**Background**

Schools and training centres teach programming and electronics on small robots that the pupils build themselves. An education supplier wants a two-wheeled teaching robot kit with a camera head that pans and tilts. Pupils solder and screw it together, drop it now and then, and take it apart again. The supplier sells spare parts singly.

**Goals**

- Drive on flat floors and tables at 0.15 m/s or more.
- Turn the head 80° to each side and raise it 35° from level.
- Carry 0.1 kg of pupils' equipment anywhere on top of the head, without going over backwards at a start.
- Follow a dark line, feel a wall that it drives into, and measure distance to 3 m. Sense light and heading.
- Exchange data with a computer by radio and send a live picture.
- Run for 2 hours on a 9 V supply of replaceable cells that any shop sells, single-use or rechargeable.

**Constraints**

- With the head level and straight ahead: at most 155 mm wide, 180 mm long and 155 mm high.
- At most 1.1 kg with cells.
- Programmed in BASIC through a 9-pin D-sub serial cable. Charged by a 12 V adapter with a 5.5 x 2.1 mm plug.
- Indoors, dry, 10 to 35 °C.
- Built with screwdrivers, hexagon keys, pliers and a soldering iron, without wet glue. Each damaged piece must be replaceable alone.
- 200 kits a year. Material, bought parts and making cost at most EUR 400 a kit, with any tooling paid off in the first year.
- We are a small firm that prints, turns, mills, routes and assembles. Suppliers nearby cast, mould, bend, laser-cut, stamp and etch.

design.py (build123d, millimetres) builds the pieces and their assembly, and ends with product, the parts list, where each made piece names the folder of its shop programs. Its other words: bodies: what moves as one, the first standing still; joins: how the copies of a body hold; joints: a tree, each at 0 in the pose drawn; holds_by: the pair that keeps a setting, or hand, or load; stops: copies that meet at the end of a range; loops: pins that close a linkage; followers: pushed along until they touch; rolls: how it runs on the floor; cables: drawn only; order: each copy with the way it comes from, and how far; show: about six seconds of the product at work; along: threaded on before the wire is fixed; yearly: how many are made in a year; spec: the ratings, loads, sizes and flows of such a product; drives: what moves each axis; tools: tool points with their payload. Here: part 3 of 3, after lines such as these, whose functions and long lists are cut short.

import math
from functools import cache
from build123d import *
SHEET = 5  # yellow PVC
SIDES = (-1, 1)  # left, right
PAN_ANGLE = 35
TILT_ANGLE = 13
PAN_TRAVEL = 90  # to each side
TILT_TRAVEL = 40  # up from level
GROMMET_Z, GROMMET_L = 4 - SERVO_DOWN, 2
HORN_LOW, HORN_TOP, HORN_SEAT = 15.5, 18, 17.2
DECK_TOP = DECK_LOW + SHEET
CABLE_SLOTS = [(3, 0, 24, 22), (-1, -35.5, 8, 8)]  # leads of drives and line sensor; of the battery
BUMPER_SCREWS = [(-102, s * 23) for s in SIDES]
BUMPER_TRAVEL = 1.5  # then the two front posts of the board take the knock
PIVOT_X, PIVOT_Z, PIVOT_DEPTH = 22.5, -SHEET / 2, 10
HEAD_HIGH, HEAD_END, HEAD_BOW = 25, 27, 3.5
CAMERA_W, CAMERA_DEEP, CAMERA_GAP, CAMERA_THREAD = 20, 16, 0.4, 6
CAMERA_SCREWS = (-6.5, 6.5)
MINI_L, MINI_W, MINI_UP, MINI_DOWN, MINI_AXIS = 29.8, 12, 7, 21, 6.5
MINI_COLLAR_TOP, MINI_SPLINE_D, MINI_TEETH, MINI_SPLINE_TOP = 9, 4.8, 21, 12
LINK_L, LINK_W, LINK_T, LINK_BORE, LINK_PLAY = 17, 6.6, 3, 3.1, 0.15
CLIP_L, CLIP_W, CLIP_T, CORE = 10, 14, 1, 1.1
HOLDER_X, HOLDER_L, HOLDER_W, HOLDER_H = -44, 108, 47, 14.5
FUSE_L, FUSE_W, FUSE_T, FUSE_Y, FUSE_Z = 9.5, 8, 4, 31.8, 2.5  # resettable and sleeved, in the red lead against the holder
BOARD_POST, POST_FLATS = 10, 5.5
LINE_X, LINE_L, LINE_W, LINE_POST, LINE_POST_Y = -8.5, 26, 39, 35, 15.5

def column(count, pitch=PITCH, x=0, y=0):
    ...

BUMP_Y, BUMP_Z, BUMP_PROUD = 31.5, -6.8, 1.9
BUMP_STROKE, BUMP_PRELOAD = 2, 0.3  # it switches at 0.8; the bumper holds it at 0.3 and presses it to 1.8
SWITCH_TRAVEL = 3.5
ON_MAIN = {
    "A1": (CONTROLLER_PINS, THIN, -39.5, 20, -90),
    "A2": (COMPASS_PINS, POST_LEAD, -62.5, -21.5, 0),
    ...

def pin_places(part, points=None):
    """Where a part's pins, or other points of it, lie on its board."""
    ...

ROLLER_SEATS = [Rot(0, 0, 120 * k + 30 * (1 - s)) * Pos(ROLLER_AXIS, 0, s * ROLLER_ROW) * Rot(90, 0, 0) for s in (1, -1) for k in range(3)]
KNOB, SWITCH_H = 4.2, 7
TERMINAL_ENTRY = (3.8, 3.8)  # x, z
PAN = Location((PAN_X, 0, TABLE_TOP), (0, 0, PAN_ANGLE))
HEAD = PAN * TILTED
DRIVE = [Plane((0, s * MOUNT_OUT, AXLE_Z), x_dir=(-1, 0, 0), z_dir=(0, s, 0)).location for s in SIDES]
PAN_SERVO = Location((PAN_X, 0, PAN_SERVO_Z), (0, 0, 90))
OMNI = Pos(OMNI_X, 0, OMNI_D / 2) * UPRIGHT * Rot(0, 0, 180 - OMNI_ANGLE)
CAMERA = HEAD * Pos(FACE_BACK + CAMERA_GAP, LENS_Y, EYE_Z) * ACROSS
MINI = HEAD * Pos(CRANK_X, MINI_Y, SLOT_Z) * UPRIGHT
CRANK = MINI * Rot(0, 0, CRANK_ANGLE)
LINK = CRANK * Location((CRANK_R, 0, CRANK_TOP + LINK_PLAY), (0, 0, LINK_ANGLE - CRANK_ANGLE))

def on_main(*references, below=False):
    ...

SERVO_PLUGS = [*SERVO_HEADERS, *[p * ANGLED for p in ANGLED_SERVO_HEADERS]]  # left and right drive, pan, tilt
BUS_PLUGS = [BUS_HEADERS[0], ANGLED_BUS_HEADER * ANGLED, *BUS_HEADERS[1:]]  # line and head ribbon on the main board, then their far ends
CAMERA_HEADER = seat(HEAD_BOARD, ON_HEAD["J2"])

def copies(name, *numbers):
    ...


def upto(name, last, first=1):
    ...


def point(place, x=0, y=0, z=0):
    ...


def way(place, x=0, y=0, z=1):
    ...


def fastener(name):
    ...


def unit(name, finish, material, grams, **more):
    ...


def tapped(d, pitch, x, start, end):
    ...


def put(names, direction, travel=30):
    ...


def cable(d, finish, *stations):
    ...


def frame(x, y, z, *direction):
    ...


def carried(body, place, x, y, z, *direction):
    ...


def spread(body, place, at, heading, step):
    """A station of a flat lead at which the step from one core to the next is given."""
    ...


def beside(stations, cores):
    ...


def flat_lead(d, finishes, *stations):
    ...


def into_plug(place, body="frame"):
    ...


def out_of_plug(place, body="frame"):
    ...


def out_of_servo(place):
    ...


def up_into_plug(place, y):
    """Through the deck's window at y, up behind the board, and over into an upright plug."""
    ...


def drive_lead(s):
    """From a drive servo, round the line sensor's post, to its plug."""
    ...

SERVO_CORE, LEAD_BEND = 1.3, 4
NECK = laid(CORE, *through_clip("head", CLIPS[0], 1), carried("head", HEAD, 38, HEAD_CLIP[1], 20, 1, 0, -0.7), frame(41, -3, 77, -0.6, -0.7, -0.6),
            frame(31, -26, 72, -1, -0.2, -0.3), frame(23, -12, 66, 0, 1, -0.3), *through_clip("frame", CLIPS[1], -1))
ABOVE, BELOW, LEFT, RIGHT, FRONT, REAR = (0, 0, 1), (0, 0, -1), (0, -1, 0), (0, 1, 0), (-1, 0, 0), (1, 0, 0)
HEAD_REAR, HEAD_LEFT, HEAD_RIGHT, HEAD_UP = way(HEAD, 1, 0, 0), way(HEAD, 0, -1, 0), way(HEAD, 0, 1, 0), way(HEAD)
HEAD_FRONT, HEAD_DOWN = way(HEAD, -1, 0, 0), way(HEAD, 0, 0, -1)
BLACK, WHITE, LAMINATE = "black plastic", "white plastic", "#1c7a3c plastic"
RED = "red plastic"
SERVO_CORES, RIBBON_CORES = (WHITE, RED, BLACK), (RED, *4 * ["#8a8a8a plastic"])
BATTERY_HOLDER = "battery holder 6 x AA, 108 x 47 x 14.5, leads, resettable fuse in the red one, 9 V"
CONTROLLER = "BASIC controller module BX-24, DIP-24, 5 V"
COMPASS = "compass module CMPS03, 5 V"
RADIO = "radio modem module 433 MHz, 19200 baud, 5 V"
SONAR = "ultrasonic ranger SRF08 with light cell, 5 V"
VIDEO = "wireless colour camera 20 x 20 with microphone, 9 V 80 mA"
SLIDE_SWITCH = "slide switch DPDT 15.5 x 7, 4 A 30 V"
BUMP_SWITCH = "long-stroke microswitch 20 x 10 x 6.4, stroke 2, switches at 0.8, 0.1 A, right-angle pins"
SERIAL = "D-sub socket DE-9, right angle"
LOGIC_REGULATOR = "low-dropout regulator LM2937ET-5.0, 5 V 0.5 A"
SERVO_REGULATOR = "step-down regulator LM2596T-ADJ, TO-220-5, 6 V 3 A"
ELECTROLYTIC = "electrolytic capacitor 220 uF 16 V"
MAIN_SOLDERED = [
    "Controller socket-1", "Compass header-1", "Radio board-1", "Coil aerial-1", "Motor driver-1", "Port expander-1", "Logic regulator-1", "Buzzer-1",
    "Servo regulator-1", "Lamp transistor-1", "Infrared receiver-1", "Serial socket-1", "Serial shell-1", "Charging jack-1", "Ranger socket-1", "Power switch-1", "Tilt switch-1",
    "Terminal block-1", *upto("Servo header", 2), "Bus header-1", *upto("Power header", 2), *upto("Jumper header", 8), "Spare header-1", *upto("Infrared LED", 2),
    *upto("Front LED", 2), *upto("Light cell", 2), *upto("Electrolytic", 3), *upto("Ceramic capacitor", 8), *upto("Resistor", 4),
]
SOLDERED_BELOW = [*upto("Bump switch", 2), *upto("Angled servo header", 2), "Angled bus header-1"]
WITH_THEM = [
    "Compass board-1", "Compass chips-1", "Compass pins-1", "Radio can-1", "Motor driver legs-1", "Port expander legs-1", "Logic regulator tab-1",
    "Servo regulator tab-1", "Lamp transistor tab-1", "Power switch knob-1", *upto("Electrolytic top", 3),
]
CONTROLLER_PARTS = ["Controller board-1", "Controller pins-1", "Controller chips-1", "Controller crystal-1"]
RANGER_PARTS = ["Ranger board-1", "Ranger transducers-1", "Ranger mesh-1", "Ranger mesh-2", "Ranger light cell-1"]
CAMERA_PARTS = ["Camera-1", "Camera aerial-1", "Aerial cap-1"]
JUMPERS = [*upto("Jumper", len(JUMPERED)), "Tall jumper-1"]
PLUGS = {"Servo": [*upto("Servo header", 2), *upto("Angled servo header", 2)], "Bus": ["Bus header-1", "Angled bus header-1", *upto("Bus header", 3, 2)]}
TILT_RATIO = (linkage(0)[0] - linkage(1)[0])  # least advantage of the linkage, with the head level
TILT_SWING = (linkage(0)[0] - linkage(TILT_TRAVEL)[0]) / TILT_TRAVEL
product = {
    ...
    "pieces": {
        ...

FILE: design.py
        "Battery tray": unit(BATTERY_HOLDER, BLACK, "PP", 20),
        "Battery contacts": unit(BATTERY_HOLDER, "nickel", "spring steel, nickel plated", 2.5, flexible=True),
        "Cell": {"bought": "CELL AA", "grams": 23},
        "Plate screw": fastener("WOOD 2.5x12"),
        "Tray screw": fastener("WOOD 2.5x6"),
        "Pivot screw": fastener("WOOD 2x16"),
        "Bumper screw": fastener("TAPPING 2.9x12"),
        "Bumper bush": unit("brass spacer sleeve 3.1 x 4 x 5.3", "brass", "brass", 0.23),
        "Link bush": unit("flanged brass bush 2.1 x 3 x 3.3, flange 4.5", "brass", "brass", 0.14),
        "Lug screw": fastener("TAPPING 2.5x8"),
        "Lug washer": fastener("ISO7089 M2.5"),
        "Small screw": {"bought": "TAPPING 2x6.5", "finish": "nickel"},
        "Turntable screw": {"bought": "TAPPING 2x6", "finish": "nickel"},
        "Crank pin screw": {"bought": "ISO7045 M2x10", "finish": "nickel"},
        "Crank pin nut": {"bought": "ISO10511 M2"},
        "Post pin screw": {"bought": "TAPPING 2x10", "finish": "nickel"},
        "Ranger screw": fastener("TAPPING 2x16"),
        "Horn screw": fastener("ISO7045 M3x6"),
        "Crank screw": fastener("ISO7045 M2x4"),
        "Camera screw": fastener("ISO7045 M2x10"),
        "Post screw": fastener("ISO10642 M3x10"),
        "Board screw": fastener("ISO7045 M3x6"),
        "Line board screw": fastener("ISO7045 M3x8"),
        "Line post screw": fastener("ISO7045 M3x12"),
        "Regulator screw": fastener("ISO7045 M3x8"),
        "Regulator nut": {"bought": "ISO4032 M3"},
        "Short spacer": unit("nylon spacer sleeve 2.4 x 4.4 x 3", WHITE, "PA6", 0.04),
        "Long spacer": unit("nylon spacer sleeve 2.4 x 4.4 x 6", WHITE, "PA6", 0.08),
        "Board post": unit("hexagon standoff M3 x 10, female-female, 5.5 across flats, brass", "brass", "brass", 1.76,
                           threads=[tapped(3, 0.5, 0, 0, BOARD_POST / 2), tapped(3, 0.5, 0, BOARD_POST, BOARD_POST / 2)]),
        "Line post": unit("hexagon standoff M3 x 35, female-female, 5.5 across flats, nylon", BLACK, "PA6", 0.8,
                          threads=[tapped(3, 0.5, 0, 0, 8), tapped(3, 0.5, 0, LINE_POST, LINE_POST - 8)]),
        "Controller socket": unit("IC socket DIP-24", BLACK, "PBT", 2),
        "Controller board": unit(CONTROLLER, "#24402e plastic", "FR4", 1.8),
        "Controller pins": unit(CONTROLLER, "tin", "brass", 1),
        "Controller chips": unit(CONTROLLER, BLACK, "epoxy", 0.5),
        "Controller crystal": unit(CONTROLLER, "#6fa8a0 plastic", "steel", 0.4),
        "Compass board": unit(COMPASS, "#2f8f3a plastic", "FR4", 3),
        "Compass chips": unit(COMPASS, BLACK, "epoxy", 1.2),
        "Compass header": unit(COMPASS, BLACK, "PBT", 0.5),
        "Compass pins": unit(COMPASS, "tin", "brass", 0.3),
        "Radio board": unit(RADIO, LAMINATE, "FR4", 2),
        "Radio can": unit(RADIO, "#6b5c38 paint", "nickel silver", 1.5),
        "Coil aerial": unit("helical aerial 433 MHz", "nickel", "phosphor bronze", 1.4),
        "Motor driver": unit("motor driver L293D in a DIP-16 socket", BLACK, "epoxy", 1.6),
        "Motor driver legs": unit("motor driver L293D in a DIP-16 socket", "tin", "brass", 0.4),
        "Port expander": unit("port expander PCF8574P in a DIP-16 socket", BLACK, "epoxy", 1.6),
        "Port expander legs": unit("port expander PCF8574P in a DIP-16 socket", "tin", "brass", 0.4),
        "Logic regulator": unit(LOGIC_REGULATOR, BLACK, "epoxy", 0.5),
        "Logic regulator tab": unit(LOGIC_REGULATOR, "tin", "copper", 1.5),
        "Servo regulator": unit(SERVO_REGULATOR, BLACK, "epoxy", 0.5),
        "Servo regulator tab": unit(SERVO_REGULATOR, "tin", "copper", 1.5),
        "Lamp transistor": unit("MOSFET IRLZ34N, TO-220", BLACK, "epoxy", 0.5),
        "Lamp transistor tab": unit("MOSFET IRLZ34N, TO-220", "#6a6a6e paint", "copper", 1.5),
        "Infrared receiver": unit("infrared receiver TSOP4138, 38 kHz", BLACK, "epoxy", 0.4),
        "Serial socket": unit(SERIAL, BLACK, "PBT", 4.5),
        "Serial shell": unit(SERIAL, "nickel", "steel", 3),
        "Charging jack": unit("DC barrel socket 5.5 x 2.1, for boards, 24 V 2.5 A", BLACK, "PBT", 1.5),
        "Terminal block": unit("terminal block, 2 poles, pcb 5.08 mm, 10 A", "#4fae5c plastic", "PA6", 2),
        "Ranger socket": unit("board socket, 5 ways, 2.54 mm", WHITE, "PA6", 0.6),
        "Servo header": unit("keyed header, 3 ways, 2.54 mm, 3 A", BLACK, "PA6", 0.3),
        "Angled servo header": unit("keyed header, 3 ways, 2.54 mm, 3 A, right angle", BLACK, "PA6", 0.35),
        "Servo plug": unit("keyed plug, 3 ways, 2.54 mm, 3 A", BLACK, "PA6", 0.4),
        "Bus header": unit("keyed header, 5 ways, 2.54 mm, 3 A", BLACK, "PA6", 0.5),
        "Angled bus header": unit("keyed header, 5 ways, 2.54 mm, 3 A, right angle", BLACK, "PA6", 0.55),
        "Bus plug": unit("keyed plug, 5 ways, 2.54 mm, 3 A", BLACK, "PA6", 0.6),
        "Power header": unit("keyed header, 2 ways, 2.54 mm, 3 A", WHITE, "PA6", 0.2),
        "Camera plug": unit("keyed plug, 2 ways, 2.54 mm, 3 A", WHITE, "PA6", 0.3),
        "Jumper header": unit("pin header 1x3, 2.54 mm pitch, straight", BLACK, "PBT", 0.2),
        "Spare header": unit("pin header 2x3, 2.54 mm pitch, straight", BLACK, "PBT", 0.4),
        "Jumper": unit("jumper 2.54 mm, 3 A", BLACK, "PBT", 0.15),
        "Tall jumper": unit("jumper 2.54 mm with handle", "#d42417 plastic", "PBT", 0.2),
        "Power switch": unit(SLIDE_SWITCH, "nickel", "steel", 1.8),
        "Power switch knob": unit(SLIDE_SWITCH, BLACK, "PA6", 0.3),
        "Bump switch": unit(BUMP_SWITCH, BLACK, "PBT", 1.6),
        "Bump plunger": unit(BUMP_SWITCH, "#2b8fd8 plastic", "PBT", 0.03),
        "Tilt switch": unit("ball tilt switch 5 x 12", "aluminium", "brass", 0.7),
        "Infrared LED": unit("infrared LED 5 mm, 940 nm, 20 mA 0.03 W, without flange", "clear", "epoxy", 0.3),
        "Shroud": unit("heat-shrink sleeve 6.4, 22 long", "#34323a rubber", "rubber", 0.3),
        "Front LED": unit("white LED 5 mm, 20 mA 0.06 W, legs bent", "clear", "epoxy", 0.3),
        "Light cell": unit("light cell 5 mm, 10 kohm", "#e08a56 plastic", "ceramic", 0.2),
        "Electrolytic": unit(ELECTROLYTIC, BLACK, "aluminium", 0.6),
        "Electrolytic top": unit(ELECTROLYTIC, "aluminium", "aluminium", 0.03),
        "Ceramic capacitor": unit("ceramic capacitor 100 nF 50 V", "#2b8fd8 plastic", "ceramic", 0.1),
        "Resistor": unit("resistor 10 kohm, axial 0207", "#d9b88a plastic", "ceramic", 0.2),
        "Buzzer": unit("piezo buzzer 12 x 8.5, 5 V", BLACK, "PBT", 1),
        "Reflex sensor": unit("reflex light sensor TCRT5000", BLACK, "PC", 0.3),
        "Lamp LED": unit("white LED 5 mm, 20 mA 0.06 W", "#fff6e0 plastic", "epoxy", 0.3),
        "Ranger board": unit(SONAR, "#7a8a3a plastic", "FR4", 4),
        "Ranger transducers": unit(SONAR, "aluminium", "aluminium", 6),
        "Ranger mesh": unit(SONAR, "#77706a paint", "stainless steel 304", 0.15),
        "Ranger light cell": unit(SONAR, "#9a5f48 plastic", "ceramic", 0.2),
        "Camera": unit(VIDEO, "#1d1b22 plastic", "ABS", 14, threads=[tapped(2, 0.4, x, CAMERA_DEEP, CAMERA_DEEP - CAMERA_THREAD) for x in CAMERA_SCREWS]),
        "Camera aerial": unit(VIDEO, "#d8c8b4 plastic", "copper wire in pvc", 0.6),
        "Aerial cap": unit(VIDEO, "#3a3a38 plastic", "PVC", 0.02),
    },
    "bodies": {
        "frame": ["Deck-1"],
        **{name: [f"{piece}-{k}" for piece in ("Wheel", "Tyre", "Horn", "Horn screw", "Drive servo output")] + upto("Small screw", 4 * k, 4 * k - 3)
           for k, name in ((1, "left wheel"), (2, "right wheel"))},
        "omni wheel": ["Omni frame-1", *upto("Omni pin", 6)],
        **{f"roller {k}": [f"Omni roller-{k}"] for k in range(1, 7)},
        "bumper": ["Bumper-1"],
        "left plunger": ["Bump plunger-1"],
        "right plunger": ["Bump plunger-2"],
        "knob": ["Power switch knob-1"],
        "turntable": ["Turntable-1", "Link post-1", "Horn-3", "Horn screw-3", "Pan servo output-1", "Link bush-2", "Post pin screw-1", *upto("Turntable screw", 4), *upto("Plate screw", 16, 15), *upto("Pivot screw", 2)],
        "head": ["Face-1", "Left side-1", "Right side-1", "Lid-1", "Camera holder-1", "Tilt holder-1", "Head board-1", "Tilt servo case-1", "Small screw-9", "Cable clip-1", "Ranger socket-2",
                 "Bus header-3", "Bus plug-4", "Power header-3", "Camera plug-1", *RANGER_PARTS, *CAMERA_PARTS, *upto("Plate screw", 26, 17), *upto("Lamp LED", 4),
                 *upto("Camera screw", 2), *upto("Ranger screw", 2), *upto("Short spacer", 2), *upto("Long spacer", 2)],
        "crank": ["Crank-1", "Tilt servo output-1", "Crank screw-1", "Link bush-1", "Crank pin screw-1", "Crank pin nut-1"],
        "link": ["Tilt link-1"],
    },
    "joins": [
        *[[name, "Main board-1", "solder"] for name in (*MAIN_SOLDERED, "Terminal block-2", *SOLDERED_BELOW)],
        *[[name, "Head board-1", "solder"] for name in ("Ranger socket-2", "Bus header-3", "Power header-3", *upto("Lamp LED", 4))],
        *[[name, "Line board-1", "solder"] for name in ("Bus header-2", *upto("Reflex sensor", 3))],
        *[[f"{kind} plug-{k}", header, "press"] for kind, headers in PLUGS.items() for k, header in enumerate(headers, 1)],
        *[[name, header, "press"] for name, header in zip(JUMPERS, upto("Jumper header", len(JUMPERS)))],
        ["Camera plug-1", "Power header-3", "press"],
        ["Controller pins-1", "Controller socket-1", "press"],
        ["Ranger board-1", "Ranger socket-2", "press"],
        *[[f"Shroud-{k}", f"Infrared LED-{k}", "press"] for k in (1, 2)],
        *[[f"Tyre-{k}", f"Wheel-{k}", "press"] for k in (1, 2)],
        *[[name, "Battery tray-1", "snap"] for name in upto("Cell", 6)],
        *[[f"Cable clip-{k}", name, "glue"] for k, name in ((1, "Lid-1"), (2, "Deck-1"))],  # by their own adhesive pads
        # The ranger comes with these joined.
        *[[f"Ranger mesh-{k}", "Ranger transducers-1", "crimp"] for k in (1, 2)],
        *[[name, "Ranger board-1", "solder"] for name in ("Ranger transducers-1", "Ranger light cell-1")],
    ],
    "joints": [
        *[{"name": f"{side} drive", "type": "hinge", "on": "frame", "moves": f"{side} wheel", "at": point(d, z=HORN_TOP), "axis": [0, -1, 0]} for side, d in zip(("left", "right"), DRIVE)],
        {"name": "omni", "type": "hinge", "on": "frame", "moves": "omni wheel", "at": point(OMNI), "axis": [0, -1, 0]},
        *[{"name": f"roller {k + 1}", "type": "hinge", "on": "omni wheel", "moves": f"roller {k + 1}", "at": point(OMNI * p), "axis": way(OMNI * p)} for k, p in enumerate(ROLLER_SEATS)],
        {"name": "pan", "type": "hinge", "on": "frame", "moves": "turntable", "at": point(PAN), "axis": [0, 0, 1], "range": [-PAN_TRAVEL - PAN_ANGLE, PAN_TRAVEL - PAN_ANGLE]},
        {"name": "tilt", "type": "hinge", "on": "turntable", "moves": "head", "at": point(PAN, PIVOT_X, 0, PIVOT_Z), "axis": HEAD_RIGHT, "range": [-TILT_ANGLE, TILT_TRAVEL - TILT_ANGLE]},
        {"name": "tilt crank", "type": "hinge", "on": "head", "moves": "crank", "at": point(CRANK, z=MINI_COLLAR_TOP), "axis": HEAD_RIGHT},
        {"name": "tilt link", "type": "hinge", "on": "crank", "moves": "link", "at": point(LINK, z=LINK_T / 2), "axis": HEAD_RIGHT},
        # Struck at one end, the bumper also skews in its slots and works only that side's switch
        {"name": "bump", "type": "slide", "on": "frame", "moves": "bumper", "at": [BUMPER_SCREWS[0][0], 0, DECK_TOP], "axis": [1, 0, 0], "range": [0, BUMPER_TRAVEL]},
        *[{"name": f"{side} switch", "type": "slide", "on": "frame", "moves": f"{side} plunger", "at": point(p, z=BUMP_Z), "axis": [1, 0, 0], "range": [-BUMP_PRELOAD, BUMP_STROKE - BUMP_PRELOAD]}
          for side, p in zip(("left", "right"), on_main("SW2", "SW3"))],
        {"name": "power", "type": "slide", "on": "frame", "moves": "knob", "at": point(on_main("SW1")[0], z=SWITCH_H - 2), "axis": [1, 0, 0], "range": [0, SWITCH_TRAVEL],
         "holds_by": ["Power switch knob-1", "Power switch-1"]},
    ],
    "loops": [{"between": ["link", "turntable"], "at": point(LINK, LINK_L, 0, LINK_T / 2), "axis": HEAD_RIGHT}],
    "followers": [{"joint": f"{side} switch", "between": [f"Bump plunger-{k}", "Bumper-1"], "toward": -1} for k, side in ((1, "left"), (2, "right"))],
    "stops": [
        *[{"joint": "bump", "at": end, "between": ["Bumper-1", name]} for end, name in ((0, "Bumper bush-1"), (BUMPER_TRAVEL, "Board post-1"))],
        *[{"joint": "power", "at": end, "between": ["Power switch knob-1", "Power switch-1"]} for end in (0, SWITCH_TRAVEL)],
        {"joint": "tilt", "at": -TILT_ANGLE, "between": ["Face-1", "Turntable-1"]},
        {"joint": "tilt", "at": TILT_TRAVEL - TILT_ANGLE, "between": ["Tilt holder-1", "Turntable-1"]},
    ],
    # A servo gives a third of its stall torque in steady use.
    "drives": [
        *[{"joint": f"{side} drive", "by": [f"Drive servo case-{k}", f"Drive servo output-{k}"], "rated": 0.13, "peak": 0.4, "speed": 315} for k, side in ((1, "left"), (2, "right"))],
        {"joint": "pan", "by": ["Pan servo case-1", "Pan servo output-1"], "rated": 0.13, "peak": 0.4, "speed": 315},
        # The servo turns the crank; its rating is given at the tilt axis, by the linkage's least advantage
        {"joint": "tilt", "by": ["Tilt servo case-1", "Tilt servo output-1"], "rated": round(0.26 / 3 * TILT_RATIO, 2), "peak": round(0.26 * TILT_RATIO, 2), "speed": round(545 / TILT_SWING)},
    ],
    "tools": [{"on": "Lid-1", "at": point(HEAD, z=HEAD_HIGH + SHEET), "payload_kg": 0.1}],
    "rolls": {"along": list(FRONT), "wheels": [["left drive", "Tyre-1"], ["right drive", "Tyre-2"], ["omni", *upto("Omni roller", 6)]]},

    # Supply: six AA cells, 9 V (7.2 V if rechargeable), by the red and black leads to terminal J3. The resettable fuse in the red one, at the holder, holds 2 A and trips by 3.5 A,
    # as when all four servos stall, or when the terminal's diode conducts because the leads are swapped.
    # J4 takes an optional second battery for the motors, with a fuse and diode of its own. One pole of the slide switch cuts the logic, the other every drive.
    # The middle pin of J19 is the pack's plus. Parked, its jumper feeds the logic through the slide switch. Moved over, for rechargeable cells,
    # it lets the jack trickle into them from a 12 V adapter, and the logic is off.
    # 6 V, 3 A (LM2596, step-down): left and right drive, pan (1 A each at stall) and tilt (0.7 A), each with its driver and potentiometer inside, by its flat lead
    # to J6, J7, J8 and J9. From a pack below 7 V it passes all but 1 V, and the servos work down to 4.8 V.
    # 5 V, 0.5 A (LM2937, holds until the pack is down to 5.3 V): controller, compass, radio, sensors and lamps; the line sensor by its ribbon to J10.
    # 9 V, 0.2 A, fused at 0.35 A, by the head ribbon from J11: the head board, whose own 5 V feeds ranger and lamps, and which switches the camera's lead.
    # With everything on and moving it draws 1 A from 7.2 V: over 2 hours from NiMH cells of 2.3 Ah. Alkaline cells last that long if it moves half the time.
    # There are no brakes and no wheel encoders. The program ramps the wheels at 1.5 m/s2 at most and follows a line at 50 mm/s.
    # If the nose lifts, the servo mounts' rear corners meet the floor at 9 degrees, before it can go over.
    "cables": [
        *[cable(1.4, colour, frame(HOLDER_X + HOLDER_W / 2 + root, slot, 50, 1, 0, 0), frame(-5, slot, 50, 1, 0, 0), frame(0.5, slot, 56, 0, 0, 1), frame(0.5, y, 67, 0, 0, 1),
                carried("frame", on_main("J3")[0], TERMINAL_ENTRY[0] - 2, y - ON_MAIN["J3"][3], TERMINAL_ENTRY[1], -1, 0, 0))
          for colour, root, (_, y), (_, slot) in zip((BLACK, RED), (0, FUSE_L), pin_places(ON_MAIN["J3"]), column(2, 3, y=CABLE_SLOTS[1][1]))],  # battery
        *[core for s in SIDES for core in flat_lead(SERVO_CORE, SERVO_CORES, *drive_lead(s))],  # left and right drive
        *flat_lead(SERVO_CORE, SERVO_CORES, out_of_servo(PAN_SERVO), frame(6, 16, 70, 0, 0, 1), frame(12, 18, 77, 1, 0.3, 0), frame(18, 20.5, 71.5, 0, 0, -1), *into_plug(SERVO_PLUGS[2])),  # pan
        *flat_lead(CORE, RIBBON_CORES, *out_of_plug(BUS_PLUGS[2]), *up_into_plug(BUS_PLUGS[0], 0)),  # line sensor
        *flat_lead(CORE, SERVO_CORES, spread("head", MINI, (MINI_AXIS + GROMMET_L, 0, 4 - MINI_DOWN), (1, 0, 0), (0, CORE, 0)), carried("head", HEAD, 16, 47, 17, 0, -0.5, 1),
                   carried("head", HEAD, 7, 43, 22, -1, -0.4, 0), carried("head", HEAD, 1, 30, 22, 0, -1, 0), carried("head", HEAD, 6, 12, 22, 1, -1, 0), *beside(NECK, 2.5),
                   frame(18, 27, 62.5, -1, 0.8, 0.5), *into_plug(SERVO_PLUGS[3])),  # tilt
        *flat_lead(CORE, RIBBON_CORES, *out_of_plug(BUS_PLUGS[3], "head"), carried("head", HEAD, 13, 3.5, 16, 0.5, 0, 1), *beside(NECK, -1.5),
                   frame(22, 35, 63, -1, 1, 0.3), *into_plug(BUS_PLUGS[1])),  # head ribbon
        *flat_lead(CORE, (RED, BLACK), spread("head", CAMERA, (6, -7, CAMERA_DEEP), (0, 0, 1), (CORE, 0, 0)), carried("head", HEAD, 5, -39, 4, 1, 0.4, 0),
                   carried("head", HEAD, 13, -28, 6, 0, 1, 0.2), *into_plug(CAMERA_HEADER, "head")),  # camera
    ],
    "order": [
        {"put": ["Deck-1"]},
        put(upto("Board post", 4), ABOVE),
        put(upto("Post screw", 4), BELOW),
        put(upto("Strut", 2), ABOVE),
        put(upto("Plate screw", 12, 9), BELOW),
        *[step for k, out in ((1, LEFT), (2, RIGHT)) for step in (
            {"group": f"drive {k}", "steps": [{"put": [f"Servo mount-{k}"]}, put([f"Drive servo case-{k}", f"Drive servo output-{k}"], out, 40),
                                             put(upto("Lug washer", 4 * k, 4 * k - 3), out), put(upto("Lug screw", 4 * k, 4 * k - 3), out)]},
            put([f"@drive {k}"], BELOW))],
        put(upto("Plate screw", 4), ABOVE),
        {"group": "left cheek", "steps": [{"put": ["Nut cheek-1"]}, put(["Axle nut-1"], RIGHT)]},
        put(["@left cheek"], BELOW),
        put(["Plain cheek-1"], BELOW),
        put(upto("Plate screw", 8, 5), ABOVE),
        put(["Battery tray-1", "Battery contacts-1"], BELOW),
        put(upto("Tray screw", 2), BELOW),
        put(["Omni frame-1", *upto("Omni roller", 6), *upto("Omni pin", 6)], (-0.6, 0, -0.8), 45),
        put(upto("Axle washer", 2), BELOW),
        put(["Axle sleeve-1"], RIGHT, 40),
        put(["Axle bolt-1"], RIGHT, 45),
        {"group": "line sensor", "steps": [
            {"put": ["Line board-1"]}, put(upto("Reflex sensor", 3), BELOW), put(["Bus header-2"], ABOVE), put(["Bus plug-3"], ABOVE),
            put(upto("Line post", 2), ABOVE), put(upto("Line board screw", 2), BELOW)]},
        put(["@line sensor"], BELOW, 50),
        put(upto("Line post screw", 2), ABOVE),
        put(["Cable clip-2"], ABOVE),
        {"group": "main board", "steps": [
            {"put": ["Main board-1"]}, put(["Heat sink-1"], ABOVE), put(MAIN_SOLDERED + WITH_THEM, ABOVE), put(["Terminal block-2"], ABOVE),
            put([*SOLDERED_BELOW, *upto("Bump plunger", 2)], BELOW),
            put(upto("Regulator screw", 2), ABOVE), put(upto("Regulator nut", 2), BELOW), put(CONTROLLER_PARTS, ABOVE), put(JUMPERS, ABOVE)]},
        put(["@main board"], ABOVE, 45),
        put(["Regulator cover-1"], ABOVE),
        put(upto("Board screw", 4), ABOVE),
        put(["Bumper-1"], FRONT),
        put(upto("Bumper bush", 2), ABOVE),
        put(upto("Bumper screw", 2), ABOVE),
        put(upto("Shroud", 2), FRONT),
        put([*upto("Servo plug", 2), "Bus plug-1"], ABOVE),
        *[step for k, out, inward in ((1, LEFT, RIGHT), (2, RIGHT, LEFT)) for step in (
            {"group": f"wheel {k}", "steps": [{"put": [f"Wheel-{k}"]}, put([f"Tyre-{k}"], out), put([f"Horn-{k}"], inward), put(upto("Small screw", 4 * k, 4 * k - 3), inward)]},
            put([f"@wheel {k}"], out), put([f"Horn screw-{k}"], out))],
        {"group": "roof", "steps": [{"put": ["Roof-1"]}, put(["Pan servo case-1", "Pan servo output-1"], BELOW), put(upto("Lug washer", 12, 9), BELOW), put(upto("Lug screw", 12, 9), BELOW)]},
        put(["@roof"], ABOVE, 40),
        put(copies("Plate screw", 13, 14), ABOVE),
        put(["Servo plug-3"], REAR, 40),
        {"group": "turntable", "steps": [
            {"put": ["Turntable-1"]}, put(["Horn-3"], ABOVE), put(upto("Turntable screw", 4), ABOVE), put(["Link post-1"], ABOVE), put(copies("Plate screw", 15, 16), BELOW)]},
        put(["@turntable"], ABOVE),
        put(["Horn screw-3"], ABOVE),
        {"group": "head board", "steps": [
            {"put": ["Head board-1"]}, put(["Ranger socket-2", *upto("Lamp LED", 4)], HEAD_FRONT), put(["Bus header-3", "Power header-3"], HEAD_REAR)]},
        {"group": "face", "steps": [
            {"put": ["Face-1"]}, put(upto("Short spacer", 2), HEAD_REAR), put(RANGER_PARTS, HEAD_REAR), put(upto("Long spacer", 2), HEAD_REAR), put(["@head board"], HEAD_REAR),
            put(upto("Ranger screw", 2), HEAD_REAR)]},
        {"group": "crank", "steps": [
            {"put": ["Crank-1"]}, put(["Tilt link-1"], HEAD_LEFT), put(["Link bush-1"], HEAD_LEFT), put(["Crank pin screw-1"], HEAD_LEFT), put(["Crank pin nut-1"], HEAD_RIGHT)]},
        {"group": "tilt drive", "steps": [
            {"put": ["Tilt servo case-1", "Tilt servo output-1"]}, put(["Tilt holder-1"], HEAD_REAR), put(["Small screw-9"], HEAD_LEFT), put(["@crank"], HEAD_LEFT),
            put(["Crank screw-1"], HEAD_LEFT)]},
        {"group": "camera", "steps": [{"put": CAMERA_PARTS}, put(["Camera holder-1"], HEAD_UP), put(upto("Camera screw", 2), HEAD_REAR)]},
        {"group": "head", "steps": [
            {"put": ["Lid-1"]}, put(["Cable clip-1"], HEAD_DOWN), put(["@tilt drive"], HEAD_DOWN), put(copies("Plate screw", 25, 26), HEAD_UP),
            put(["@camera"], HEAD_DOWN), put(copies("Plate screw", 23, 24), HEAD_UP), put(["Right side-1"], HEAD_DOWN), put(copies("Plate screw", 21, 22), HEAD_UP),
            put(["@face"], HEAD_FRONT, 40), put(["Plate screw-18"], HEAD_RIGHT), put(["Bus plug-4", "Camera plug-1"], HEAD_REAR, 40)]},
        put(["@head"], ABOVE, 40),
        put(["Pivot screw-2"], HEAD_RIGHT),
        put(["Link bush-2"], HEAD_LEFT),
        put(["Post pin screw-1"], HEAD_LEFT),
        put(["Left side-1"], HEAD_LEFT),
        put(["Plate screw-17", "Pivot screw-1"], HEAD_LEFT),
        put(copies("Plate screw", 19, 20), HEAD_UP),
        put(["Servo plug-4", "Bus plug-2"], REAR, 40),
        # The cells go in last, with the switch off, so that nothing is live during the work.
        put(copies("Cell", 1, 3, 5), BELOW),
        put(copies("Cell", 2, 4, 6), BELOW),
    ],
    "show": [
        {"move": {"roll": 120, "pan": -PAN_ANGLE, "tilt": -TILT_ANGLE}, "seconds": 1.4},
        {"move": {"pan": -PAN_ANGLE - 70, "tilt": 10}, "seconds": 1.1},
        {"move": {"pan": 70 - PAN_ANGLE, "tilt": TILT_TRAVEL - TILT_ANGLE}, "light": True, "seconds": 1.5},
        {"move": {"roll": 200, "pan": -PAN_ANGLE, "tilt": 0}, "seconds": 0.9},
        {"move": {"bump": BUMPER_TRAVEL}, "seconds": 0.2},
        {"move": {"roll": 0, "bump": 0, "pan": 0}, "seconds": 1.4},
    ],
    "spec": {"grams": 850, "volts": 9, "run_hours": 2},
}
